Installers who wire network cabinets need a shielded keystone patch panel, one rack unit high with 24 ports, supplied without jacks. They fit a jack to each permanent cable and load it from the rear. Patch cords are plugged in from the front for years afterwards. Cables must not hang on their terminations, and every jack's screen must be bonded to the rack.

Cabinets are crowded. A fault must be reached from the front, by hand, while most ports stay connected. Empty ports must keep dust out without anyone having to refit a cover. Port labels must be replaceable with the panel in the rack. Use is indoors and dry.

This is a middle-priced product, made at 30,000 a year by a firm that stamps sheet metal and moulds plastics. Its moulds open in two halves without side cores, and assembly is by hand.

| Item | Target or limit |
|---|---|
| Rack | IEC 60297, 19 inch, 1U: front 482.6 mm wide, 44.45 mm pitch, M6 screws on 465.1 x 31.75 mm, 450 mm between posts |
| Jacks | Keystone: hole 14.8 x 19.6 mm, gripped edge 1.5 mm, jack face 14.5 x 16 mm |
| Depth behind the post face | 100 mm at most |
| Projection before the post face, ports closed | 8 mm at most |
| Mass without jacks | 0.6 kg at most |
| Plug pushed home / cord pulled, any port | 50 N / 30 N |
| Ports disturbed by one repair | 8 at most |
| Finger force to release them | 30 N at most |
| Cables | 24, of 5.5 to 7.5 mm diameter, 50 N in all |
| Force to open an empty port | 3 N at most |
| Jack shell to rack stud | 0.1 ohm at most |

**Design reasoning**

## What one rack unit leaves

The front is 43.6 mm high, which clears the next panel on a 44.45 mm pitch. Two rows of 19.6 mm holes would use 39.2 mm and leave 4.4 mm for frame, labels and latches. The ports therefore stand in one row. At 17.6 mm pitch, six take 105.6 mm, and four groups at 108 mm pitch fit between the posts.

Three loads size the structure:

- 50 N pushed into a port, with the panel spanning 465 mm between its screws.
- 30 N pulled on a cord, worst at the end port of a group.
- 50 N of cables, hanging about 75 mm behind the posts.

## Main choices

| Question | Chosen | Alternative | Why it loses |
|---|---|---|---|
| Ports | Four holders of six | 24 holes in one sheet | A repair from the front means drawing out all 24 ports |
| Structure | Front frame with a rear channel welded in | Front frame alone | About 185 MPa at its latch slots; soft steel may yield from 140 |
| Jack screens | Thin spring plate on each holder | Rigid 1.5 mm steel edge | A 14.5 mm jack has 0.3 mm side play, so contact is left to chance |
| Empty ports | Sprung flap | Loose cap | Someone has to refit it |
| Cable support | Rail with two folded lips | Flat strip, 30.6 x 1 mm | About 500 MPa at mid-span |

## A frame full of holes

The frame is 1.2 mm steel with windows of 106.2 x 28.6 mm. The webs between them are 1.8 mm, 1.5 thicknesses. Its weakest sections are at the latch slots, 54 mm from the middle, where little but the two flanges remains.

With 50 N there, M = 50 x 178.5 x 286.5 / 465 = 5,500 N·mm. The 0.8 mm rear channel raises the second moment of area from about 130 to 400 mm⁴. Stress is then 5,500 x 6.3 / 400, or about 90 MPa. The two channels overlap by 7 mm along their flanges, which gives room for spot welds.

## Taking out six ports by hand

Each holder enters from the front until its bezel stops on the frame. A U-shaped latch at top and bottom springs out 0.7 mm behind the steel. A tab from each latch comes forward through the slot and ends in a finger pad. Thumb and finger pinch the pads and pull the group out.

The plain lower leg is 22 mm wide, 1 mm thick and 8.6 mm long to its shoulder. Strain on entry is 1.5 x 1 x 0.7 / 8.6² = 1.4%, which suits PC-ABS. Release takes about 8 N at the lower pad. The top latch has two ribs and is somewhat stiffer.

A 30 N pull at an end port, 44 mm off centre, tips the holder about the far end of its bezel. The latches then carry about 30 x 98 / 62 = 47 N together. That puts about 6 MPa on one shoulder of each. The 1.1 mm bend of the U sees 23.5 x 2.9 / (22 x 1.1² / 6) = 15 MPa, or twice that if only half its width carries.

## Gripping and earthing the jack

The 0.3 mm bronze plate and a 1.2 mm plastic ledge together make the 1.5 mm keystone edge. The ledges take the plug's push and the plate supplies the spring contact. Inner ports have two fingers. End ports have one, which leans further to take up the side play.

Four tongues on each plate press on the frame, two up and two down, so a holder lying to one side cannot unload them all. The path runs on through the welded channel to an M3 screw and a 1.5 mm² lead, whose M6 lug goes on the rack stud.

## A flap that shuts itself

Each flap turns on 1.8 mm pins, snapped through 1.6 mm throats. The spring has ten coils of 0.25 mm wire on a 2.35 mm mean diameter. Its rate is 190,000 x 0.25⁴ / (64 x 2.35 x 10) = 0.49 N·mm per radian. With 40 degrees of preload it gives 0.34 N·mm closed and 1.6 N·mm at 150 degrees.

The label and its clear cover lie above the flaps. The cover's ends tuck under bridges, and a fingernail lifts it out.

## Keeping cables off the terminations

The rail stands 46 mm behind the rear wall, which leaves room for jack bodies. Between its inner rivets M = 50 x 413 / 8 = 2,580 N·mm. With I about 390 mm⁴ at the clip holes, stress is about 57 MPa.

Lugs on each arm stand between the ear and the frame's flange ends. The upper one pulls on its flange end with about 25 x 75.5 / 41 = 46 N, or 38 MPa on its 1.2 mm² bearing face, while the arm's lower front edge presses on the ear. One screw per arm clamps out the play and earths the tray.

## Pieces and how they are made

| Piece | Count | Material | Process and what it asks |
|---|---|---|---|
| Frame | 1 | Steel DC01, 1.2 mm, nickel | Progressive die; bend reliefs at the ears; plated after welding |
| Rear channel | 1 | Steel DC01, 0.8 mm, nickel | Progressive die; earth collar drawn and tapped, clear of bend and window |
| Holder | 4 | PC-ABS V0 | Two-half mould; draft, open access to every latch and ledge, and flap bores that spring off their cores |
| Jack plate | 4 | Phosphor bronze, 0.3 mm, nickel | Progressive die; bend radius of two thicknesses |
| Flap | 24 | Clear PC | Two-half mould, parted through the pins |
| Flap spring | 24 | Stainless 301 wire | Wire coiler |
| Label, cover | 4 each | Card; clear PC film | Steel-rule die; plain outline |
| Arms, rail | 2, 1 | Steel DC01, 1 mm, black powder | Progressive dies; masked at the rivets and front flanges for earthing |
| Twin cable clip | 12 | PP | Two-half mould, drawn along the cable |

Bought: rivets, 2.9 x 6.5 tapping screws, the M3 x 5 earth screw, serrated stainless washers, ring lugs, shrink sleeves and lead.

## Order of assembly

1. Weld the channel into the frame and plate them together.
2. Rivet the left arm to the rail. Slide the frame onto its lugs, then slide on and rivet the right arm. Neither arm has to be bent.
3. Press in the clips and drive the two tray screws.
4. On each holder, snap the jack plate, the sprung flaps, the label and its cover.
5. Snap the holders into the frame and screw on the earth lead.

## Check against the brief

| Target | Verdict |
|---|---|
| Rack fit | Met: 482.6 x 43.6 mm, slots on 465.1 x 31.75 mm, 447 mm wide behind the ears |
| Jack fit | Met: 14.8 x 19.6 mm holes, 1.5 mm edge; openings of about 14.7 x 16.5 mm pass the 14.5 x 16 mm face |
| Depth 100 mm | Met: 88 mm |
| Projection 8 mm | Met: 5.5 mm at finger pads and flap lips |
| Mass 0.6 kg | Met: about 0.5 kg |
| Push 50 N | Met by calculation in the frame, about 90 MPa against 140; the holder's ledges to be tested |
| Pull 30 N | Met by calculation in the latch bends, 15 to 30 MPa against a yield of about 50; the holder's ledges to be tested |
| 8 ports disturbed | Met: 6 |
| Fault reached from the front, by hand | Missed while the cables are clipped |
| Release 30 N | To be tested; about 8 N at the lower pad, more at the ribbed top one |
| Cables, 24 of 5.5 to 7.5 mm | Met: 24 seats, which lock on 7.2 to 5 mm; the largest cables are squeezed slightly |
| Cable load 50 N | Met by calculation in the rail, 57 MPa, and at the arms' lugs, 38 MPa, both against 140; the riveted feet, and the clips' grip on the jackets at 50 / 24 = 2.1 N a cable, to be tested |
| Opening 3 N | Met by calculation: 1.6 / 22 = 0.07 N from the spring, before friction |
| 0.1 ohm | To be tested |
| Labels changed in the rack | Met: the cover lifts out forwards, with 1 mm of each end under a bridge |
| Dust kept out of empty ports | To be tested |
| Years of patching | Not shown: flaps, springs and ledges have to be cycled, for a number of pluggings to be asked of the buyer |
| Middle price | Not costed; pieces, tools and hand assembly have to be, before release |

Weak spots that stay open:

- The single finger in an end port may press with only 0.3 N at the loosest tolerances, by estimate. Resistance tests should start there; above 0.1 ohm, the finger must lean further or be joined by a second.
- The tray is no handle. A sideways push of about 60 N is estimated to begin to set its 1 mm arms. The fitting instructions must forbid lifting by it.
- The flaps have no gasket, and a mould groove above each port stays partly open behind the spring. How well they keep dust out is to be tested; if dust passes, the flap needs a skirt over that groove. They do not stop water.

One is a plain miss: drawing a loaded holder forward needs slack behind the rail and its cables' clips opened, and the clips are out of reach from the front. The fitting instructions ask for 150 mm of slack on every cable: a jack may reach 57 mm behind the posts, and the other 93 mm bring its rear out to where hands can work on it. Slack alone does not free the cables. Before release, the cable support must be changed so that a holder's six cables can come forward with it. Two ways have to be worked out and compared: a support that travels with the holder, or clips that let go and grip again from the front. The present clips cannot simply travel, since three side by side are 106.4 mm wide and the window is 106.2 mm. The model does not have this change yet: it still has the rail with clips that are out of reach from the front.

design.py (build123d, millimetres) builds the pieces and their assembly, and ends with product, the parts list, where each made piece names the folder of its shop programs.

FILE: design.py
"""19-inch 1U shielded keystone patch panel: 24 ports in four holders, with a cable tray at the rear (-y)."""
from math import cos, radians, sin, tan

from build123d import *


PLAY, CUT_PLAY = 0.2, 0.3  # usual, and where bends, welds or paint add their scatter

# Frame; y = 0 is the face that lies on the rack posts
WIDTH, HEIGHT, EAR_R = 482.6, 43.6, 3  # IEC 60297, 19 inch, 1U
RACK_PITCH, RACK_SLOT = (465.1, 31.75), (11, 7)  # IEC 60297, for M6
STEEL, BEND_R = 1.2, 0.6
FLANGE_Y = -7.6
TAB_X, TAB_Y = 223.5, -2.6  # flange ends that carry the tray
FRAME_WINDOW_Z = (4.6, 33.2)
SHOULDER_Z, NECK_W = 3, 10.6  # each latch catches behind the shoulders of a T-slot
HOLDER_PITCH, WINDOW_W = 108, 106.2
HOLDER_XS = [(i - 1.5) * HOLDER_PITCH for i in range(4)]

# Back channel
BACK_T, BACK_R, BACK_L, BACK_Y = 0.8, 1.6, 434, -11
BACK_SLOT_W, BACK_SLOT_Z, DRAIN_W = 24.4, 38, 9  # round the top latch, and a notch below it
EARTH_X, EARTH_Z, EARTH_THREAD = 198, 35.6, 3
COLLAR_H = 1  # drawn inward and tapped for the earth screw

# Ports
PORT_W, PORT_H, PORT_EDGE = 14.8, 19.6, 1.5  # keystone hole, and the edge that the jack's latch grips
PORT_PITCH, PORT_Z = 17.6, 18.8
PORT_XS = [(i - 2.5) * PORT_PITCH for i in range(6)]
DIVIDER_XS = [(i - 3) * PORT_PITCH for i in range(7)]
DIVIDER_W, INSIDE_W = PORT_PITCH - PORT_W, 5 * PORT_PITCH + PORT_W
PORT_LOW, PORT_TOP = PORT_Z - PORT_H / 2, PORT_Z + PORT_H / 2
TOOL_NOTCH = (3.6, 1.2)  # a screwdriver reaches the jack's latch here
NOSE_H = 16.6  # takes the keystone face, 14.5 x 16, as it swings in

# Jack plate
PLATE_T, PLATE_R, PLATE_W, PLATE_Z = 0.3, 0.6, 105.9, (6.1, 31.7)
PRONG_W, PRONG_L, PRONG_LEAN, PRONG_ZS = 1.8, 8, 4.5, (14.8, 23.4)  # they press on the jacks' shells
END_LEAN = 7.5  # an end port's single prong takes up all the side play of jack and plate
PLATE_LIP, TONGUE_ROOT, TONGUE_TIP, TONGUE_XS = 1.7, 10, 2.5, (-26, 26)
TONGUE_FLARE, FULCRUM_L = 10.5, 3  # opposed earth tongues, drawn unbent 0.65 into the frame's sill and lintel
CHEEK_W, NUB_W, NUB_Y = 17, 4, (-5.4, -4)  # end cheeks snap over the holder's nubs

# Holder
DRAFT, THIN = 0.5, 1  # THIN: its least wall
BEZEL_W, BEZEL_H, BEZEL_T = 107.6, 42.4, 2
FACE_Y = STEEL + BEZEL_T
PROUD_Y = 5.5  # the latches' tabs and the shutters' lips end here
SEAT_Y = BACK_Y + PLATE_T
WALL_Y = (-2, -0.9)  # the jack's nose, 9.75 long, stands in this wall
BODY_Z, RECESS_Z = (6.7, 30.9), (6.6, 31.2)
CATCH_Y, CATCH_H = BACK_Y + PORT_EDGE, 1.3  # ledges for the jack's rib and latch
GUIDE_XS, GUIDE_T = (-40, -16, 16, 40), 1.2  # ribs in the frame's window
CHEEK_IN = PLATE_W - 2 * PLATE_T - PLAY
NUB_Z = (PORT_Z - NUB_W / 2, PORT_Z + NUB_W / 2)

# Latches: the sizes are the bottom one's, and the top one is its mirror image
LATCH_W, LATCH_END, LATCH_RIB_W, LATCH_RIB_X = 22, -11.6, 1.6, 4.1
LATCH_T, BARB, LATCH_SWING, HOLDER_TRAVEL = 1, 0.7, 9, 25
BEND_Y, LEG_Z = (-9.9, -8.8), (5.7, 7.2)  # the U's bend and its fixed leg
TAB_W, PAD_WS, PAD_START = 10, (9.8, 20), 2.5  # finger pads, bottom and top
ROOT_Z, CREST_Z = SHOULDER_Z + CUT_PLAY, SHOULDER_Z - BARB
LATCH_GAP = [(STEEL, LEG_Z[0]), (BEND_Y[1], LEG_Z[0] - 0.15), (BEND_Y[1], ROOT_Z + LATCH_T - 0.1), (-PLAY, CREST_Z + LATCH_T)]

# Shutters, springs and label
PIVOT_Y, PIVOT_Z, PIVOT_D, PIVOT_L, BARREL_R = 1.5, 29.3, 1.8, 17.2, 1.2
THROAT, BEARING_Z = 1.6, 27.3  # the pins snap through a throat into their bearings
FLAP_W, FLAP_L, FLAP_T, FLAP_NECK, FLAP_SWING = 15.6, 22.3, 1.1, 2.6, 150
LIP_W, LIP_HOOK, STOP_AT = 6, 1.5, 5.5
PAD_Y, RECESS_W = WALL_Y[1] + FLAP_T, 5 * PORT_PITCH + FLAP_W + 2 * PLAY
WIRE, COILS, COIL_PITCH, LEGS, PRELOAD = 0.25, 10, 0.27, (1.8, 6), 40
COIL_R, COIL_L, COIL_X = PIVOT_Y - PAD_Y - WIRE / 2, COILS * COIL_PITCH, -6.9
LABEL_W, LABEL_T, LABEL_Z = 102, 0.3, (32.1, 37.1)
COVER_T, TUCK, NAIL_W, NAIL_XS = 0.5, 1.2, 10, (-20, 20)  # the cover's ends tuck under bridges, and a nail lifts it
LABEL_Y = FACE_Y - LABEL_T - COVER_T - 0.1

# Tray
TRAY_T, ARM_X = 1, 222  # ARM_X: the arms' outer faces
ARM_IN = ARM_X - TRAY_T
TRAY_Y, DECK_Z, DECK_Y = -88, 14.4, -59
FOOT_Z = DECK_Z - 2 * TRAY_T
LIP_Z, LIP_NOTCH_X = 5.8, 214
FRONT_LIP_L, FRONT_LIP_Z = 416, 3.4
MOUNT_Z = (11, 34)  # each arm's front flange
MOUNT_END, FIX_X, FIX_D, FIX_L, FIX_PILOT = 215.4, 218.1, 2.9, 6.5, 2.2  # a tapping screw clamps and earths it
RIB_L, RIB_W, RIB_R, RIB_H, RIB_Y, RIB_Z = 38, 4.5, 2, 1.2, -38, 27
RIVET_D, RIVET_XS, RIVET_Y = 3, (-215.5, -206.5, 206.5, 215.5), -64

# Twin cable clips, for cables of 5.5 to 7.5
CLIP_PITCH, CLIP_GROUP, CLIP_Y = 35.6, 110, -75.5
CLIP_XS = [(g - 1.5) * CLIP_GROUP + i * CLIP_PITCH for g in range(4) for i in (-1, 0, 1)]
CLIP_BASE, RING_W, RING_BORE, RING_D, HINGE_T = 1.2, 7, 8.8, 11.2, 0.4
RING_XS, RING_Z = (-11, -11 + CLIP_PITCH / 2), 7.2
GRIP_W, GRIP_H = 0.8, 0.3  # cross ribs that bite the jacket
STRAP_ROOT, STRAP_SWING = (-4.5, 1), (-55, 41.5)  # living hinge; from wide open to just past the last tooth
TOOTH_R, TOOTH_H, TOOTH_STEP, TOOTH_HOOK, TEETH = 11.2, 0.7, 5.6, 1.3, 6  # undercut ratchet; it locks on 7.2 to 5 between the ribs
FIRST_TOOTH, PAWL_AT = 6, -6  # degrees about the hinge
PAWL_X, PAWL_T, PAWL_TOP = 7.6, 1, (9.4, 5.2)
FOOT_X, FOOT_HOLE, PEG_W = 7, (5.6, 5.2), 2

# Earth lead
LUG_T, WASHER_T, LEAD_D, CRIMP_R = 0.8, 0.4, 3, 2
PANEL_LUG, RACK_LUG, CRIMP_L = (3.2, 6, 11), (6.5, 11, 16), 5  # DIN 46234: hole, ring, length from the hole
SLEEVE_T, SLEEVE_END = 0.4, 11.5
FREE_LUG = (-10, -12, 5.6)


def at_y(y):
    """A sketch plane that faces the rear; its axes are x and z."""
    return Plane.XZ.offset(-y)


def band(width, low, high, xs=(0,)):
    """Rectangles of one width between two levels, one at each of xs."""
    with BuildSketch() as s:
        with Locations([(x, (low + high) / 2) for x in xs]):
            Rectangle(width, abs(high - low))
    return s.sketch


def block(width, y, z, xs=(0,)):
    """Boxes of one width over the ranges y and z, one at each of xs."""
    with BuildPart() as p:
        with Locations([(x, sum(y) / 2, sum(z) / 2) for x in xs]):
            Box(width, abs(y[1] - y[0]), abs(z[1] - z[0]))
    return p.part


def drafted(width, y, z, xs=(0,), way=1):
    """Like block, but narrowing toward the rear, or with way -1 toward the front, as a mould wants."""
    with BuildPart() as p:
        with BuildSketch():
            add(band(width, *z, xs))
        extrude(amount=way * (y[1] - y[0]), taper=DRAFT)
    return at_y(y[way > 0]) * p.part


def bent(points, thickness, radius):
    """The section of a sheet that is bent along this middle line."""
    with BuildSketch() as s:
        with BuildLine():
            FilletPolyline(points, radius=radius + thickness / 2)
        trace(line_width=thickness)
    return s.sketch


def rounded(corners):
    """A polygon whose corners are (u, v) or (u, v, radius)."""
    with BuildSketch() as s:
        Polygon([c[:2] for c in corners], align=None)
        for u, v, r in (c for c in corners if len(c) == 3):
            fillet(s.vertices().sort_by_distance((u, v))[0], r)
    return s.sketch


def polar(centre, radius, angle):
    return centre[0] + radius * cos(radians(angle)), centre[1] + radius * sin(radians(angle))


def upper(shape):
    """The top latch's counterpart of a shape at the bottom one."""
    return shape.mirror(Plane.XY.offset(HEIGHT / 2))


def prism(width, profile, xs=(0,), way=0):
    """Bars with this (y, z) profile, one at each of xs; way drafts their flanks."""
    ys = [corner[0] for corner in profile]
    with BuildPart() as p:
        with BuildSketch(*[Plane.YZ.offset(x) for x in xs]):
            add(rounded(profile))
        extrude(amount=width / 2, both=True)
        if way:
            add(drafted(width, (min(ys), max(ys)), (-HEIGHT, HEIGHT), xs, way), mode=Mode.INTERSECT)
    return p.part


def make_frame():
    half, zone, end = STEEL / 2, BEND_R + STEEL, ARM_IN - PLAY
    ear = ARM_X + CUT_PLAY
    with BuildPart() as p:
        with BuildSketch(Plane.YZ):
            add(bent([(FLANGE_Y, half), (half, half), (half, HEIGHT - half), (FLANGE_Y, HEIGHT - half)], STEEL, BEND_R))
        extrude(amount=end, both=True)
        with BuildSketch(at_y(STEEL)):  # ears, with bend reliefs
            with Locations((0, HEIGHT / 2)):
                RectangleRounded(WIDTH, HEIGHT, EAR_R)
                Rectangle(2 * ear, HEIGHT, mode=Mode.SUBTRACT)
                Rectangle(2 * ear, HEIGHT - 2 * zone - STEEL)
                with GridLocations(*RACK_PITCH, 2, 2):
                    SlotOverall(*RACK_SLOT, mode=Mode.SUBTRACT)
        extrude(amount=STEEL)
        with Locations(at_y(0) * Pos(0, PORT_Z)), GridLocations(2 * FIX_X, 0, 2, 1):
            Hole((FIX_D + PLAY) / 2)
        with BuildSketch(Plane.XY, Plane.XY.offset(HEIGHT - STEEL)) as tabs:
            add(band(2 * TAB_X, FLANGE_Y, TAB_Y))
            fillet(tabs.vertices(), 0.8)
        extrude(amount=STEEL)
        add(block(WINDOW_W, (0, STEEL), FRAME_WINDOW_Z, HOLDER_XS), mode=Mode.SUBTRACT)
        # T-slots for the latches
        for width, z in (LATCH_W + 2 * CUT_PLAY, (SHOULDER_Z, LEG_Z[1] + CUT_PLAY)), (NECK_W, (0, SHOULDER_Z)):
            slots = block(width, (-BEND_R, STEEL), z, HOLDER_XS)
            add([slots, upper(slots)], mode=Mode.SUBTRACT)
    return p.part


def make_back_channel(collar=True):
    low, top, wall = STEEL + BACK_T / 2, HEIGHT - STEEL - BACK_T / 2, BACK_Y + BACK_T / 2
    with BuildPart() as p:
        with BuildSketch(Plane.YZ):
            add(bent([(-BEND_R, low), (wall, low), (wall, top), (-BEND_R, top)], BACK_T, BACK_R))
        extrude(amount=BACK_L / 2, both=True)
        window = (PLATE_W + 2 * CUT_PLAY, (PLATE_Z[0] - CUT_PLAY, PLATE_Z[1] + CUT_PLAY))
        for width, z in window, (BACK_SLOT_W, (BACK_SLOT_Z, HEIGHT)), (DRAIN_W, (0, STEEL + BACK_T + BACK_R)):
            add(block(width, (BACK_Y, 0), z, HOLDER_XS), mode=Mode.SUBTRACT)
        if collar:
            with Locations(at_y(BACK_Y) * Pos(EARTH_X, EARTH_Z)):
                Cylinder((EARTH_THREAD + BACK_T) / 2, BACK_T + COLLAR_H, align=(Align.CENTER, Align.CENTER, Align.MAX))
                Hole(EARTH_THREAD / 2)
    return p.part


def latch(pad_w):
    """A U-spring from the bezel to the rear and back; the shoulders of its free leg catch, and its tab frees them"""
    with BuildPart() as p:
        add(prism(LATCH_W, [(STEEL, LEG_Z[1]), (BEND_Y[0], LEG_Z[1] - 0.1), (BEND_Y[0], ROOT_Z, 0.5), (-PLAY, CREST_Z), *LATCH_GAP[::-1]], way=1))
        add(prism(TAB_W, [(-PLAY, CREST_Z), (PROUD_Y, CREST_Z), (PROUD_Y, CREST_Z + LATCH_T - 0.05), LATCH_GAP[-1]], way=-1))
        add(block(pad_w, (PAD_START, PROUD_Y), (CREST_Z - LATCH_T, CREST_Z)))
    return p.part


def end_notches():
    """They let the mould reach the front of each nub, and pass the tray screws' washers"""
    ends, z = (-BEZEL_W / 2, BEZEL_W / 2), (NUB_Z[0] - 0.4, NUB_Z[1] + 0.4)
    return drafted(BEZEL_W - CHEEK_IN + 0.2, (NUB_Y[1], FACE_Y), z, ends) + drafted(BEZEL_W - INSIDE_W + 1, (WALL_Y[1], FACE_Y), z, ends)


def port_cuts():
    """All that opens to the front: the shutters' recess, the keystone openings, and grooves that end at each jack's ledges"""
    levels = [(CATCH_Y, PORT_LOW - CATCH_H, PORT_LOW + 0.3), (CATCH_Y, PORT_TOP - 0.3, PORT_TOP + CATCH_H), (WALL_Y[0], PORT_LOW, PORT_LOW + NOSE_H),
              (WALL_Y[1], BEARING_Z - 1, PIVOT_Z), (PAD_Y, PIVOT_Z, RECESS_Z[1])]
    return [drafted(RECESS_W, (WALL_Y[1], FACE_Y), (RECESS_Z[0], BEARING_Z)), *(drafted(PORT_W, (y, FACE_Y), z, PORT_XS) for y, *z in levels)]


def bearings():
    """A bore between two jaws, whose slit lets the lower one spring"""
    with BuildPart() as p:
        with BuildSketch(Plane.YZ):
            with Locations((PIVOT_Y, PIVOT_Z)):
                Circle((PIVOT_D + PLAY) / 2)
                Rectangle(FACE_Y - PIVOT_Y, THROAT, align=(Align.MIN, Align.CENTER))
                Rectangle(PIVOT_Y - WALL_Y[1], THIN, align=(Align.MAX, Align.CENTER))
        extrude(amount=PLATE_W / 2 + 0.1, both=True)
    return p.part


def bridge_windows():
    """They let the mould reach under the label's bridges"""
    return block(TUCK, (STEEL, FACE_Y), LABEL_Z, ((TUCK - LABEL_W) / 2, (LABEL_W - TUCK) / 2))


def make_holder():
    with BuildPart() as p:
        with BuildSketch(at_y(FACE_Y)):  # bezel
            with Locations((0, HEIGHT / 2)):
                RectangleRounded(BEZEL_W, BEZEL_H, 1)
        extrude(amount=BEZEL_T)
        add(drafted(PLATE_W, (WALL_Y[0], STEEL), (RECESS_Z[0] - THIN, RECESS_Z[1] + THIN)))
        for z in (BODY_Z[0], PORT_LOW), (PORT_TOP, BODY_Z[1]):  # floor and ceiling
            add(drafted(PLATE_W - PLAY, (SEAT_Y, WALL_Y[0]), z))
        add(block(RECESS_W, (STEEL + THIN, FACE_Y), (0, PORT_LOW)), mode=Mode.SUBTRACT)  # finger room under the plugs
        # Latches, to be pinched together from the front; the top one's bend shows in the rear wall as a ribbed bar
        notch = block(LATCH_W + 2 * PLAY, (STEEL, FACE_Y), (0, LEG_Z[0]))
        add([notch, upper(notch)], mode=Mode.SUBTRACT)
        add([latch(PAD_WS[0]), upper(latch(PAD_WS[1]))])
        under = HEIGHT - BACK_SLOT_Z - CUT_PLAY
        add(upper(prism(LATCH_W - 0.3, [(BEND_Y[1] - 0.5, under), (LATCH_END, under, 0.6), (LATCH_END, ROOT_Z + 0.1, 1.2), (BEND_Y[1] - 0.5, ROOT_Z)])))
        rib = [(-4, ROOT_Z - 0.55), (-4, ROOT_Z), (LATCH_END, ROOT_Z + LATCH_T), (LATCH_END, ROOT_Z - 0.45, 0.5)]
        add(upper(prism(LATCH_RIB_W, rib, (-LATCH_RIB_X, LATCH_RIB_X), way=1)))
        add(block(TOOL_NOTCH[0], (SEAT_Y, CATCH_Y), (PORT_Z, PORT_TOP + TOOL_NOTCH[1]), PORT_XS), mode=Mode.SUBTRACT)
        add([*port_cuts(), bearings()], mode=Mode.SUBTRACT)
        # Label recess, with nail notches and a bridge over each end
        add(block(LABEL_W, (LABEL_Y, FACE_Y), LABEL_Z), mode=Mode.SUBTRACT)
        add(block(NAIL_W, (LABEL_Y, FACE_Y), (LABEL_Z[1], LABEL_Z[1] + 3), NAIL_XS), mode=Mode.SUBTRACT)
        add(block(2 * TUCK, (FACE_Y, FACE_Y + THIN), (LABEL_Z[0] - 0.5, LABEL_Z[1] + 0.5), (-LABEL_W / 2, LABEL_W / 2)))
        add(bridge_windows(), mode=Mode.SUBTRACT)
        # End posts with nubs for the jack plate
        for side in -1, 1:
            post = (PORT_Z - CHEEK_W / 2, PORT_Z + CHEEK_W / 2)
            add(drafted((CHEEK_IN - INSIDE_W) / 2, (NUB_Y[0], WALL_Y[0]), post, [side * (CHEEK_IN + INSIDE_W) / 4]))
            with BuildSketch(Plane.XY.offset(PORT_Z)):
                ramp = (CHEEK_IN - 0.1, NUB_Y[0]), (PLATE_W + 0.1, NUB_Y[1] - 0.4), (PLATE_W + 0.1, NUB_Y[1]), (CHEEK_IN - 0.1, NUB_Y[1])
                Polygon([(side * w / 2, y) for w, y in ramp][::side], align=None)
            extrude(amount=NUB_W / 2 - 0.1, both=True)
        add(end_notches(), mode=Mode.SUBTRACT)
        # Below and above: ribs that guide it in the frame, and wedges over which the earth tongues bend
        for out, window, recess, body, plate in zip((-1, 1), FRAME_WINDOW_Z, RECESS_Z, BODY_Z, PLATE_Z):
            add(drafted(GUIDE_T, (WALL_Y[0] + 0.5, STEEL), (recess + out * THIN / 2, window - out * CUT_PLAY / 2), GUIDE_XS))
            start, end, crest = [(SEAT_Y + run, plate + out * (run * tan(radians(TONGUE_FLARE)) - PLATE_T)) for run in (1, FULCRUM_L, FULCRUM_L + 0.3)]
            wedge = [(start[0], body - out * 0.3), start, end, (WALL_Y[0], crest[1]), (WALL_Y[0], body - out * 0.3)]
            add(prism(GUIDE_T, wedge[::-out], TONGUE_XS, way=1))
    return p.part


def make_jack_plate():
    t, zone = PLATE_T, PLATE_T + PLATE_R
    y, low, top = BACK_Y + t / 2, PLATE_Z[0] + t / 2, PLATE_Z[1] - t / 2
    reach = STEEL - PLAY - y
    with BuildPart() as p:
        with BuildSketch(Plane.YZ):  # face with two flared lips, which run on as tapered earth tongues
            add(bent([polar((y, low), reach, -TONGUE_FLARE), (y, low), (y, top), polar((y, top), reach, TONGUE_FLARE)], t, PLATE_R))
        extrude(amount=PLATE_W / 2, both=True)
        for z, flare in (low, -TONGUE_FLARE), (top, TONGUE_FLARE):
            with BuildSketch(Plane(origin=(0, y, z), x_dir=(1, 0, 0)).rotated((flare, 0, 0))):
                add(band(PLATE_W, PLATE_LIP, reach + 1))
                if flare < 0:  # room for the bottom latch
                    add(band(LATCH_W + 1, zone - t / 2, PLATE_LIP))
                root, tip = TONGUE_ROOT / 2, TONGUE_TIP / 2
                with Locations([(x, 0) for x in TONGUE_XS]):
                    Polygon((-root, PLATE_LIP), (root, PLATE_LIP), (tip, reach + 0.1), (-tip, reach + 0.1), align=None, mode=Mode.SUBTRACT)
            extrude(amount=t, both=True, mode=Mode.SUBTRACT)
        add(block(PORT_W, (BACK_Y, SEAT_Y), (PORT_LOW, PORT_TOP), PORT_XS), mode=Mode.SUBTRACT)
        add(block(TOOL_NOTCH[0], (BACK_Y, SEAT_Y), (PORT_TOP, PORT_TOP + TOOL_NOTCH[1]), PORT_XS), mode=Mode.SUBTRACT)
        # Each tab is bent forward from an edge, between two reliefs: (edge, side of the metal, z, width, length, lean)
        tabs = [(x - s * DIVIDER_W / 2, s, z, PRONG_W, PRONG_L, END_LEAN if x == s * DIVIDER_XS[1] else PRONG_LEAN)
                for x in DIVIDER_XS[1:-1] for s, z in zip((1, -1), PRONG_ZS)]
        tabs += [(-s * PLATE_W / 2, s, PORT_Z, CHEEK_W, WALL_Y[0] - CUT_PLAY - y, 0) for s in (1, -1)]
        for edge, side, z, width, length, lean in tabs:
            add(block(2 * zone, (BACK_Y, SEAT_Y), (z - width / 2 - 0.5, z + width / 2 + 0.5), [edge]), mode=Mode.SUBTRACT)
            with BuildSketch(Plane.XY.offset(z)):
                corner = (edge + side * t / 2, y)
                add(bent([(edge + side * (zone + 0.1), y), corner, polar(corner, length, 90 + side * lean)], t, PLATE_R))
            extrude(amount=width / 2, both=True)
        add(block(2 * PLATE_W, (NUB_Y[0] - 0.1, NUB_Y[1] + PLAY), (NUB_Z[0] - 0.1, NUB_Z[1] + 0.1)), mode=Mode.SUBTRACT)
    return p.part

def make_shutter():
    """About its pivot, which lies along x"""
    back, front, r, proud = WALL_Y[1] - PIVOT_Y, PAD_Y - PIVOT_Y, BARREL_R, PROUD_Y - PIVOT_Y
    left, right = COIL_X + COIL_L + WIRE + 0.1, PORT_W / 2 - PLAY
    swing = radians(FLAP_SWING)
    stop = (LABEL_Y + LABEL_T + COVER_T - PIVOT_Y - STOP_AT * sin(swing)) / cos(swing)
    with BuildPart() as p:
        with BuildSketch(at_y(front)):
            add(band(FLAP_W, -FLAP_L, -FLAP_NECK))
            fillet(vertices().group_by(Axis.Y)[0], 0.5)
        extrude(amount=FLAP_T)
        with BuildSketch(Plane.YZ.offset(left)):  # barrel
            add(rounded([(back, -FLAP_NECK), (front, -FLAP_NECK), (front, -r), (0, -r), (0, 0), (back, 0)]))
            Circle(r)
        extrude(amount=right - left)
        Cylinder(PIVOT_D / 2, PIVOT_L, rotation=(0, 90, 0))
        add(block(LIP_W, (front, stop), (-STOP_AT - FLAP_T, -STOP_AT)))  # wide open, this lands on the label cover
        # A fingertip or the plug's nose draws the flap open by this hooked lip
        hook, under = proud - FLAP_T, -FLAP_L - 0.1
        add(prism(LIP_W, [(front, -FLAP_L), (hook, under), (hook, under - LIP_HOOK), (proud, under - LIP_HOOK), (proud, under + FLAP_T, 0.8), (front, FLAP_T - FLAP_L)], way=-1))
    return p.part


def make_spring():
    """Torsion spring about the shutter's pivot"""
    with BuildPart() as p:
        with BuildSketch(Plane.YZ.offset(-WIRE / 2)):
            Circle(COIL_R + WIRE / 2)
            Circle(COIL_R - WIRE / 2, mode=Mode.SUBTRACT)
        extrude(amount=COIL_L + WIRE)
        for x, leg in (0, LEGS[0]), (COIL_L, -LEGS[1]):
            with Locations((x, -COIL_R, leg / 2)):
                Cylinder(WIRE / 2 - 0.005, abs(leg))
    return p.part


def make_strip(thickness):
    """A label card, or the clear film over it; lifted in the middle, it bows and its ends slip out of the bridges"""
    with BuildPart() as p:
        with BuildSketch():
            Rectangle(LABEL_W - 2 * PLAY, LABEL_Z[1] - LABEL_Z[0] - PLAY)
        extrude(amount=thickness)
    return p.part


def make_arm(side, rib=True):
    """side is -1 or 1, the end of the panel. Two lugs slide in before the flange ends, and its own flange is screwed to the frame."""
    low, top, lug, zone = STEEL + PLAY, HEIGHT - STEEL - PLAY, TAB_Y + PLAY, TRAY_T + BEND_R
    root, foot_y, middle = FOOT_Z + zone, -42, ARM_X - TRAY_T / 2
    with BuildPart() as p:
        with BuildSketch(Plane.YZ.offset(ARM_IN)):
            add(rounded([(0, 0), (0, HEIGHT), (lug, HEIGHT), (lug, top), (-44, top, 10), (TRAY_Y, 28, 6), (TRAY_Y, root),
                         (foot_y + 1, root), (-27, low, 22), (lug, low), (lug, 0)]))
            add(band(2 * zone, MOUNT_Z[0] - TRAY_T, MOUNT_Z[1] + TRAY_T), mode=Mode.SUBTRACT)
        extrude(amount=TRAY_T, dir=(1, 0, 0))
        with BuildSketch(Plane.XY.offset(MOUNT_Z[0])):
            add(bent([(middle, -zone - 1), (middle, -TRAY_T / 2), (MOUNT_END, -TRAY_T / 2)], TRAY_T, BEND_R))
        extrude(amount=MOUNT_Z[1] - MOUNT_Z[0])
        with Locations(at_y(0) * Pos(FIX_X, PORT_Z)):
            Hole(FIX_PILOT / 2)
        with BuildSketch(at_y(foot_y)):
            add(bent([(middle, root + 1), (middle, FOOT_Z + TRAY_T / 2), (ARM_X - 4, FOOT_Z + TRAY_T / 2)], TRAY_T, BEND_R))
        extrude(amount=foot_y - TRAY_Y)
        with BuildSketch(Plane.XY.offset(FOOT_Z)):  # foot under the rail
            inner, waist = (x - 1.5 * RIVET_D for x in RIVET_XS[2:])
            heel = LIP_NOTCH_X + CUT_PLAY
            add(rounded([(ARM_X - 4, foot_y), (waist, DECK_Y, 2), (inner, DECK_Y, 2), (inner, RIVET_Y - 6, 2), (heel, RIVET_Y - 6, 2), (heel, TRAY_Y), (ARM_X - 4, TRAY_Y)]))
            with Locations([(x, RIVET_Y) for x in RIVET_XS[2:]]):
                Circle((RIVET_D + PLAY) / 2, mode=Mode.SUBTRACT)
        extrude(amount=TRAY_T, dir=(0, 0, 1))
        for x, mode in ((ARM_IN, Mode.ADD), (ARM_X, Mode.SUBTRACT)) if rib else ():  # rib, pressed inward
            with BuildSketch(Plane(origin=(x, RIB_Y, RIB_Z), x_dir=(0, 1, 0), z_dir=(-1, 0, 0))):
                RectangleRounded(RIB_L + 2 * RIB_H, RIB_W + 2 * RIB_H, RIB_R + RIB_H)
            extrude(amount=RIB_H, taper=45, mode=mode)
            fillet(p.edges(Select.LAST).filter_by(Plane.YZ), 0.3)
    return p.part if side > 0 else mirror(p.part, Plane.YZ)


def make_rail():
    rear, front, under, outer = TRAY_Y + TRAY_T, DECK_Y + BEND_R, DECK_Z - TRAY_T, BEND_R + TRAY_T
    ends, under_foot = (-ARM_X, ARM_X), (FOOT_Z - 2 * PLAY, DECK_Z)
    with BuildPart() as p:
        with BuildSketch(Plane.YZ):  # deck with two lips
            add(rounded([(TRAY_Y, LIP_Z), (rear, LIP_Z), (rear, under, BEND_R), (front, under, BEND_R), (front, FRONT_LIP_Z),
                         (front + TRAY_T, FRONT_LIP_Z), (front + TRAY_T, DECK_Z, outer), (TRAY_Y, DECK_Z, outer)]))
        extrude(amount=ARM_X, both=True)
        # The ends make room for the arms; the rear lip runs on under their feet
        add(block(2 * ARM_X - FRONT_LIP_L, (DECK_Y, 0), (0, DECK_Z), ends), mode=Mode.SUBTRACT)
        add(block(2 * outer, (TRAY_Y, 0), under_foot, ends), mode=Mode.SUBTRACT)
        add(block(2 * (ARM_X - LIP_NOTCH_X), (TRAY_Y, TRAY_Y + outer), under_foot, ends), mode=Mode.SUBTRACT)
        fillet(p.edges().filter_by(Axis.Y).filter_by_position(Axis.Z, 0, LIP_Z), 2.5)
        with BuildSketch(Plane.XY.offset(DECK_Z)):  # holes for clips and rivets
            with Locations([(x + side * FOOT_X, CLIP_Y) for x in CLIP_XS for side in (-1, 1)]):
                RectangleRounded(*FOOT_HOLE, 0.2)
            with Locations([(x, CLIP_Y) for x in CLIP_XS]):
                RectangleRounded(PEG_W + 2 * PLAY, FOOT_HOLE[1], 0.2)
            with Locations([(x, RIVET_Y) for x in RIVET_XS]):
                Circle((RIVET_D + PLAY) / 2)
        extrude(amount=-TRAY_T, mode=Mode.SUBTRACT)
    return p.part


def ring_section():
    """Cradle, toothed strap with thumb tab, and pawl, about the cable's middle."""
    bore, outer, axis, root = RING_BORE / 2, RING_D / 2, (0, 0), TOOTH_R - TOOTH_H
    teeth = [polar(STRAP_ROOT, r, FIRST_TOOTH + TOOTH_STEP * i - a) for i in range(TEETH) for r, a in ((TOOTH_R, 0), (root, TOOTH_HOOK))]
    tongue = [polar(STRAP_ROOT, r, FIRST_TOOTH + a) for r, a in ((root + 0.1, -5.5), (root - 0.8, -5.5), (root - 0.8, 10))]
    tip, face, back = [polar(STRAP_ROOT, root + h, PAWL_AT + a) for h, a in ((0, -TOOTH_HOOK), (1.5 * TOOTH_H, TOOTH_HOOK / 2), (2 * TOOTH_H, 1.8 * TOOTH_STEP))]
    with BuildSketch() as s:
        with BuildLine():
            ThreePointArc(polar(axis, bore, 52), (-bore, 0), polar(axis, bore, -40))
            Line(polar(axis, bore, -40), polar(axis, bore + 0.7, -40))
            RadiusArc(polar(axis, bore + 0.7, -40), (0, -outer), outer)
            RadiusArc((0, -outer), polar(axis, outer, 183), outer)
            Polyline(polar(axis, outer, 183), polar(axis, bore + HINGE_T, 176), polar(axis, bore + HINGE_T, 158), polar(axis, outer, 151))  # living hinge
            RadiusArc(polar(axis, outer, 151), polar(axis, outer, 100), outer)
            Polyline(polar(axis, outer, 100), (-0.4, 9.8), (0.6, 9.8), (1.2, 7), polar(STRAP_ROOT, root - 0.5, FIRST_TOOTH + TOOTH_STEP * (TEETH - 0.5)),
                     *teeth[::-1], *tongue, polar(axis, bore, 52))
        make_face()
        add(band(5, -outer - 0.5, -outer + 1))
        (x, z), foot = PAWL_TOP, -outer - 0.5
        add(rounded([(PAWL_X - 0.5, foot), (PAWL_X - 0.5 + PAWL_T, foot), (PAWL_X + PAWL_T, 1), (x + PAWL_T / 2, z - 0.5), (x - PAWL_T / 2, z), back, tip, face, (PAWL_X, face[1])]))
    return s.sketch


def grip_section():
    """A rib across the cradle and one across the strap"""
    with BuildSketch() as s:
        for start, end in (58, 145), (195, 312):
            with BuildLine():
                a, b = [[polar((0, 0), RING_BORE / 2 + h, t) for t in (start, (start + end) / 2, end)] for h in (-GRIP_H, GRIP_H)]
                ThreePointArc(*a)
                Line(a[2], b[2])
                ThreePointArc(*b[::-1])
                Line(b[0], a[0])
            make_face()
    return s.sketch


def clip_half(x):
    """Base and one ring, drawn from the parting plane."""
    with BuildPart() as p:
        with BuildSketch():
            add(band(CLIP_PITCH - 2 * PLAY, 0, CLIP_BASE))
            add(Pos(x, RING_Z) * ring_section())
        extrude(amount=RING_W)
        draft(p.faces().sort_by(Axis.Z)[1:-1], Plane.XY, DRAFT)
        extrude(Pos(x, RING_Z) * grip_section(), GRIP_W, dir=(0, 0, 1))
    return Rot(X=90) * p.part


def make_clip():
    """Origin on the rail's deck; one ring stands before the parting plane y = 0 and one behind it."""
    hole, under = FOOT_HOLE[0] / 2, -TRAY_T - CUT_PLAY
    wing = [(0.7, 0.5), (0.7, -6.3), (1.7, -6.3), (2, -0.9), (hole - 0.05, -0.9), (hole - 0.05, under), (hole + 0.5, under), (2.5, -6.3), (1.4, -7.6)]
    with BuildPart() as p:
        add(clip_half(RING_XS[0]).mirror(Plane.XZ))
        add(clip_half(RING_XS[1]))
        with BuildSketch(Plane.XZ):  # barbed feet and a locating peg
            add(band(PEG_W, under, 0.5))
            with Locations((-FOOT_X, 0), (FOOT_X, 0)):
                Polygon([(-u, v) for u, v in wing] + wing[::-1], align=None)
        extrude(amount=FOOT_HOLE[1] / 2 - PLAY, both=True)
    return p.part


def make_lug(hole, ring, length):
    """Crimp ring terminal on z = 0, with its barrel toward +x."""
    with BuildPart() as p:
        with BuildSketch():
            Circle(ring / 2)
            Rectangle(length - 1, 2.4, align=(Align.MIN, Align.CENTER))
            Circle(hole / 2, mode=Mode.SUBTRACT)
        extrude(amount=LUG_T)
        with BuildSketch(Plane(origin=(length, 0, CRIMP_R), z_dir=(-1, 0, 0))):
            Circle(CRIMP_R)
        extrude(amount=CRIMP_L)
    return p.part


def make_sleeve():
    """Along x, from the end of the lug's barrel."""
    start, neck, outer = 0.5 - CRIMP_L, LEAD_D / 2, CRIMP_R + SLEEVE_T
    with BuildPart() as p:
        with BuildSketch():
            Polygon((start, CRIMP_R), (0, CRIMP_R), (2, neck), (SLEEVE_END, neck), (SLEEVE_END, neck + SLEEVE_T), (4, neck + SLEEVE_T),
                    (1, outer), (start, outer), align=None)
        revolve(axis=Axis.X)
    return p.part


def make_washer():
    with BuildPart() as p:
        with BuildSketch():
            Circle(3)
            Circle(1.6, mode=Mode.SUBTRACT)
            with PolarLocations(3, 9):
                Rectangle(1.4, 0.5, mode=Mode.SUBTRACT)
        extrude(amount=WASHER_T)
    return p.part


def make_screw(d, length):
    with BuildPart() as p:
        Cylinder(2.8, 2.4, align=(Align.CENTER, Align.CENTER, Align.MIN))
        fillet(p.edges().sort_by(Axis.Z)[-1], 1.3)
        Cylinder(d / 2, length, align=(Align.CENTER, Align.CENTER, Align.MAX))
        with BuildSketch(Plane.XY.offset(2.4)):
            Rectangle(3, 0.7)
            Rectangle(0.7, 3)
        extrude(amount=-1.4, mode=Mode.SUBTRACT)
    return p.part


def make_rivet():
    grip = 2 * TRAY_T
    with BuildPart() as p:
        with BuildSketch(Plane.XZ):
            with BuildLine():
                Polyline((2.6, 0), (RIVET_D / 2, 0), (RIVET_D / 2, -grip), (2.6, -grip))
                RadiusArc((2.6, -grip), (0, -grip - 1.8), 2.8)
                Line((0, -grip - 1.8), (0, 1.8))
                RadiusArc((0, 1.8), (2.6, 0), 2.8)
            make_face()
        revolve(axis=Axis.Z)
    return p.part


if __name__ == "__main__":
    holder, plate, shutter, spring = make_holder(), make_jack_plate(), make_shutter(), make_spring()
    label, cover, clip, rivet, sleeve = make_strip(LABEL_T), make_strip(COVER_T), make_clip(), make_rivet(), make_sleeve()
    washer, tray_screw = make_washer(), make_screw(FIX_D, FIX_L)
    fixings = [Pos(x, STEEL, PORT_Z) * Rot(X=-90) for x in (-FIX_X, FIX_X)]
    pivots = [(h + x, PIVOT_Y, PIVOT_Z) for h in HOLDER_XS for x in PORT_XS]
    earth = Pos(EARTH_X, BACK_Y, EARTH_Z) * Rot(X=90)
    fixed_lug = earth * Pos(Z=WASHER_T) * Rot(Z=180)
    free_lug = Pos(FREE_LUG) * Rot(X=90)
    sleeves = [at * Pos(lug[2], 0, CRIMP_R) for at, lug in ((fixed_lug, PANEL_LUG), (free_lug, RACK_LUG))]
    assembly = Compound(children=[
        Location() * make_frame(),  # Frame-1
        Location() * make_back_channel(),  # Back channel-1
        *[Pos(X=x) * holder for x in HOLDER_XS],  # Holder
        *[Pos(X=x) * plate for x in HOLDER_XS],  # Jack plate
        *[Pos(at) * shutter for at in pivots],  # Shutter
        *[Pos(at) * Pos(X=COIL_X) * spring for at in pivots],  # Shutter spring
        *[Pos(x, LABEL_Y, sum(LABEL_Z) / 2) * Rot(X=-90) * label for x in HOLDER_XS],  # Label
        *[Pos(x, LABEL_Y + LABEL_T, sum(LABEL_Z) / 2) * Rot(X=-90) * cover for x in HOLDER_XS],  # Label cover
        Location() * make_arm(-1),  # Left arm-1
        Location() * make_arm(1),  # Right arm-1
        Location() * make_rail(),  # Rail-1
        *[Pos(x, RIVET_Y, DECK_Z) * rivet for x in RIVET_XS],  # Rivet
        *[Pos(x, CLIP_Y, DECK_Z) * clip for x in CLIP_XS],  # Cable clip
        *[at * washer for at in (earth, *fixings)],  # Serrated washer
        *[at * Pos(Z=WASHER_T) * tray_screw for at in fixings],  # Tray screw
        fixed_lug * make_lug(*PANEL_LUG),  # Panel lug-1
        earth * Pos(Z=WASHER_T + LUG_T) * make_screw(EARTH_THREAD, 5),  # Earth screw-1
        free_lug * make_lug(*RACK_LUG),  # Rack lug-1
        *[at * sleeve for at in sleeves],  # Sleeve
    ])

    holders, ports, clips = range(1, 5), range(1, 25), range(1, 13)
    seat = {n: f"holder {(n + 5) // 6}" for n in ports}
    lead = [("frame", sleeves[0] * Pos(X=SLEEVE_END), (-1, 0, 0)), ("frame", Pos(140, -14, 35), (-1, 0, -0.15)),
            ("frame", Pos(70, -14, 17), (-1, 0, -0.33)), ("frame", sleeves[1] * Pos(X=SLEEVE_END), (-1, 0, 0))]
    product = {
        "name": "19-inch 1U shielded keystone patch panel, 24 ports",
        "yearly": 30000,
        "pieces": {
            "Frame": {"folder": "frame", "material": "steel DC01", "finish": "nickel"},
            "Back channel": {"folder": "back_channel", "material": "steel DC01", "finish": "nickel"},
            "Holder": {"folder": "holder", "material": "PC-ABS V0", "finish": "black plastic"},
            "Jack plate": {"folder": "jack_plate", "material": "phosphor bronze", "finish": "nickel", "flexible": True},
            "Shutter": {"folder": "shutter", "material": "PC", "finish": "clear"},
            "Shutter spring": {"folder": "shutter_spring", "material": "stainless spring steel 301", "finish": "stainless steel"},
            "Label": {"folder": "label", "material": "card", "finish": "white card", "flexible": True},
            "Label cover": {"folder": "label_cover", "material": "PC", "finish": "clear", "flexible": True},
            "Left arm": {"folder": "left_arm", "material": "steel DC01", "finish": "black paint"},
            "Right arm": {"folder": "right_arm", "material": "steel DC01", "finish": "black paint"},
            "Rail": {"folder": "rail", "material": "steel DC01", "finish": "black paint"},
            "Cable clip": {"folder": "cable_clip", "material": "PP", "finish": "black plastic"},
            "Rivet": {"bought": "RIVET 3x2"},
            "Earth screw": {"bought": "ISO7045 M3x5", "finish": "nickel"},
            "Tray screw": {"bought": "TAPPING 2.9x6.5", "finish": "nickel"},
            "Serrated washer": {"bought": "serrated lock washer DIN 6798 A M3, stainless", "material": "stainless spring steel 301", "finish": "stainless steel", "grams": 0.05},
            "Panel lug": {"bought": "crimp ring terminal DIN 46234 M3, 1.5 to 2.5 mm2", "material": "copper", "finish": "tin", "grams": 0.7},
            "Rack lug": {"bought": "crimp ring terminal DIN 46234 M6, 1.5 to 2.5 mm2", "material": "copper", "finish": "tin", "grams": 1.1},
            "Sleeve": {"bought": "heat-shrink sleeve 6 x 16", "material": "HDPE", "finish": "black plastic", "grams": 0.1},
        },
        "bodies": {
            "frame": ["Frame-1"],
            **{f"holder {h}": [f"Holder-{h}", f"Jack plate-{h}", f"Label-{h}", f"Label cover-{h}",
                               *[f"Shutter spring-{n}" for n in ports if seat[n] == f"holder {h}"]] for h in holders},
            **{f"shutter {n}": [f"Shutter-{n}"] for n in ports},
        },
        "joins": [
            ["Back channel-1", "Frame-1", "weld"],  # spot welds through both laps, before plating
            *[[f"{piece}-{h}", f"Holder-{h}", "snap"] for piece in ("Jack plate", "Label", "Label cover") for h in holders],
            *[[f"Cable clip-{c}", "Rail-1", "snap"] for c in clips],
            ["Sleeve-1", "Panel lug-1", "crimp"], ["Sleeve-2", "Rack lug-1", "crimp"],
        ],
        "joints": [
            *[{"name": f"pull {h}", "type": "slide", "on": "frame", "moves": f"holder {h}", "at": [x, 0, PORT_Z], "axis": [0, 1, 0], "range": [0, HOLDER_TRAVEL],
               "comes_out": True, "after": {f"latch {h}": LATCH_SWING, f"low latch {h}": LATCH_SWING}, "holds_by": [f"Holder-{h}", "Frame-1"]} for h, x in zip(holders, HOLDER_XS)],
            *[{"name": f"flap {n}", "type": "hinge", "on": seat[n], "moves": f"shutter {n}", "at": at, "axis": [1, 0, 0], "range": [0, FLAP_SWING]}
              for n, at in zip(ports, pivots)],
        ],
        "limbs": [
            *[{"name": f"{name} {h}", "of": f"Holder-{h}", "box": [[-LATCH_W / 2 - 0.1, BEND_Y[1], min(z)], [LATCH_W / 2 + 0.1, PROUD_Y + 1, max(z)]],
               "at": [x, BEND_Y[1], edge + way * (ROOT_Z + LATCH_T / 2)], "axis": [way, 0, 0], "range": [0, LATCH_SWING]}
              for name, edge, way in (("latch", HEIGHT, -1), ("low latch", 0, 1)) for z in [(edge, edge + way * (LEG_Z[0] - 0.5))] for h, x in zip(holders, HOLDER_XS)],
            *[{"name": f"strap {2 * c - 1 + i}", "of": f"Cable clip-{c}", "box": [[x - 7, min(0, y) - 0.1, RING_Z + STRAP_ROOT[1]], [x + 6.7, max(0, y) + 0.1, RING_Z + 11]],
               "at": [CLIP_XS[c - 1] + x + STRAP_ROOT[0], CLIP_Y + y / 2, DECK_Z + RING_Z + STRAP_ROOT[1]], "axis": [0, 1, 0], "range": STRAP_SWING}
              for c in clips for i, (x, y) in enumerate(zip(RING_XS, (RING_W, -RING_W)))],
        ],
        "stops": [
            *[{"joint": f"pull {h}", "at": 0, "between": [f"Holder-{h}", "Frame-1"]} for h in holders],
            *[{"joint": f"flap {n}", "at": end, "between": [f"Shutter-{n}", f"{piece}-{(n + 5) // 6}"]}
              for n in ports for end, piece in ((0, "Holder"), (FLAP_SWING, "Label cover"))],
        ],
        "springs": [{"copy": f"Shutter spring-{n}", "from": [seat[n], [x + COIL_X, y - COIL_R, z + LEGS[0]]],
                     "to": [f"shutter {n}", [x + COIL_X + COIL_L, y - COIL_R, z - LEGS[1]]]} for n, (x, y, z) in zip(ports, pivots)],
        "cables": [{"d": LEAD_D, "finish": "#3fb27f plastic", "through": [[body, list(at.position), way] for body, at, way in lead]}],  # earth lead, 1.5 mm2, crimped in both lugs; green-yellow
        "order": [
            {"put": ["Rail-1"]},
            {"put": ["Left arm-1"], "from": [-1, 0, 0], "travel": 30},
            {"put": ["Rivet-1", "Rivet-2"], "from": [0, 0, 1], "travel": 35},
            {"group": "box", "steps": [{"put": ["Back channel-1"]}, {"put": ["Frame-1"], "from": [0, 1, 0], "travel": 20}]},
            {"put": ["@box"], "from": [1, 0, 0], "travel": 20},  # the frame goes in before the second arm, so that neither is bent
            {"put": ["Right arm-1"], "from": [1, 0, 0], "travel": 30},
            {"put": ["Rivet-3", "Rivet-4"], "from": [0, 0, 1], "travel": 35},
            {"put": [f"Cable clip-{c}" for c in clips], "from": [0, 0, 1], "travel": 30},
            {"put": ["Serrated washer-2", "Serrated washer-3"], "from": [0, 1, 0], "travel": 10},
            {"put": ["Tray screw-1", "Tray screw-2"], "from": [0, 1, 0], "travel": 15},
            *[{"group": f"sprung shutter {n}", "steps": [{"put": [f"Shutter-{n}"]}, {"put": [f"Shutter spring-{n}"], "from": [-1, 0, 0], "travel": 8}]} for n in ports],
            *[{"group": f"module {h}", "steps": [
                {"put": [f"Holder-{h}"]},
                {"put": [f"Jack plate-{h}"], "from": [0, -1, 0], "travel": 20},
                {"put": [f"@sprung shutter {n}" for n in ports if seat[n] == f"holder {h}"], "from": [0, 1, 0], "travel": 10},
                {"put": [f"Label-{h}"], "from": [0, 1, 0], "travel": 10},
                {"put": [f"Label cover-{h}"], "from": [0, 1, 0], "travel": 20}]} for h in holders],
            *[{"put": [f"@module {h}"], "from": [0, 1, 0], "travel": HOLDER_TRAVEL} for h in holders],
            {"group": "panel end", "steps": [{"put": ["Panel lug-1"]}, {"put": ["Sleeve-1"], "from": [-1, 0, 0], "travel": 15}]},
            {"group": "rack end", "steps": [{"put": ["Rack lug-1"]}, {"put": ["Sleeve-2"], "from": [1, 0, 0], "travel": 15}]},
            {"put": ["Serrated washer-1"], "from": [0, -1, 0], "travel": 10},
            {"put": ["@panel end", "@rack end"], "from": [0, -1, 0], "travel": 10},
            {"put": ["Earth screw-1"], "from": [0, -1, 0], "travel": 15},
        ],
        "show": [
            {"move": {f"strap {n}": STRAP_SWING[0] for n in ports}, "seconds": 0.7},
            {"move": {f"strap {n}": STRAP_SWING[1] for n in ports}, "seconds": 0.9},
            {"move": {f"flap {n}": 120 for n in ports}, "seconds": 0.8},
            {"move": {f"flap {n}": 0 for n in ports}, "seconds": 0.4},
            {"move": {"latch 2": LATCH_SWING, "low latch 2": LATCH_SWING}, "seconds": 0.4},
            {"move": {"pull 2": HOLDER_TRAVEL}, "seconds": 1},
            {"move": {"pull 2": 0}, "seconds": 1},
            {"move": {"latch 2": 0, "low latch 2": 0}, "seconds": 0.3},
            {"move": {f"strap {n}": 0 for n in ports}, "seconds": 0.5},
        ],
        "carries": [{"on": ["Rail-1"], "newtons": 50}],  # the cables, spread along the rail
        "stands": False, "mounted": ["Frame-1"],
        "spec": {
            "size": [WIDTH, PROUD_Y - TRAY_Y, HEIGHT], "grams": 500,
            "mates": [["Frame-1", "rack 19 1U"], ["Jack plate-1", "keystone hole"]],
            "swap": {"pull": [0, 1, 0], "grip": "Holder-1", "release": "latch 1", "tools": False},  # thumb and finger pinch both latches' tabs, and pull on them
            "loads": [{"on": "Holder-2", "newtons": 50, "way": [0, -1, 0]}, {"on": "Holder-2", "newtons": 30, "way": [0, 1, 0]}],  # a plug pushed home, and pulled
        },
    }
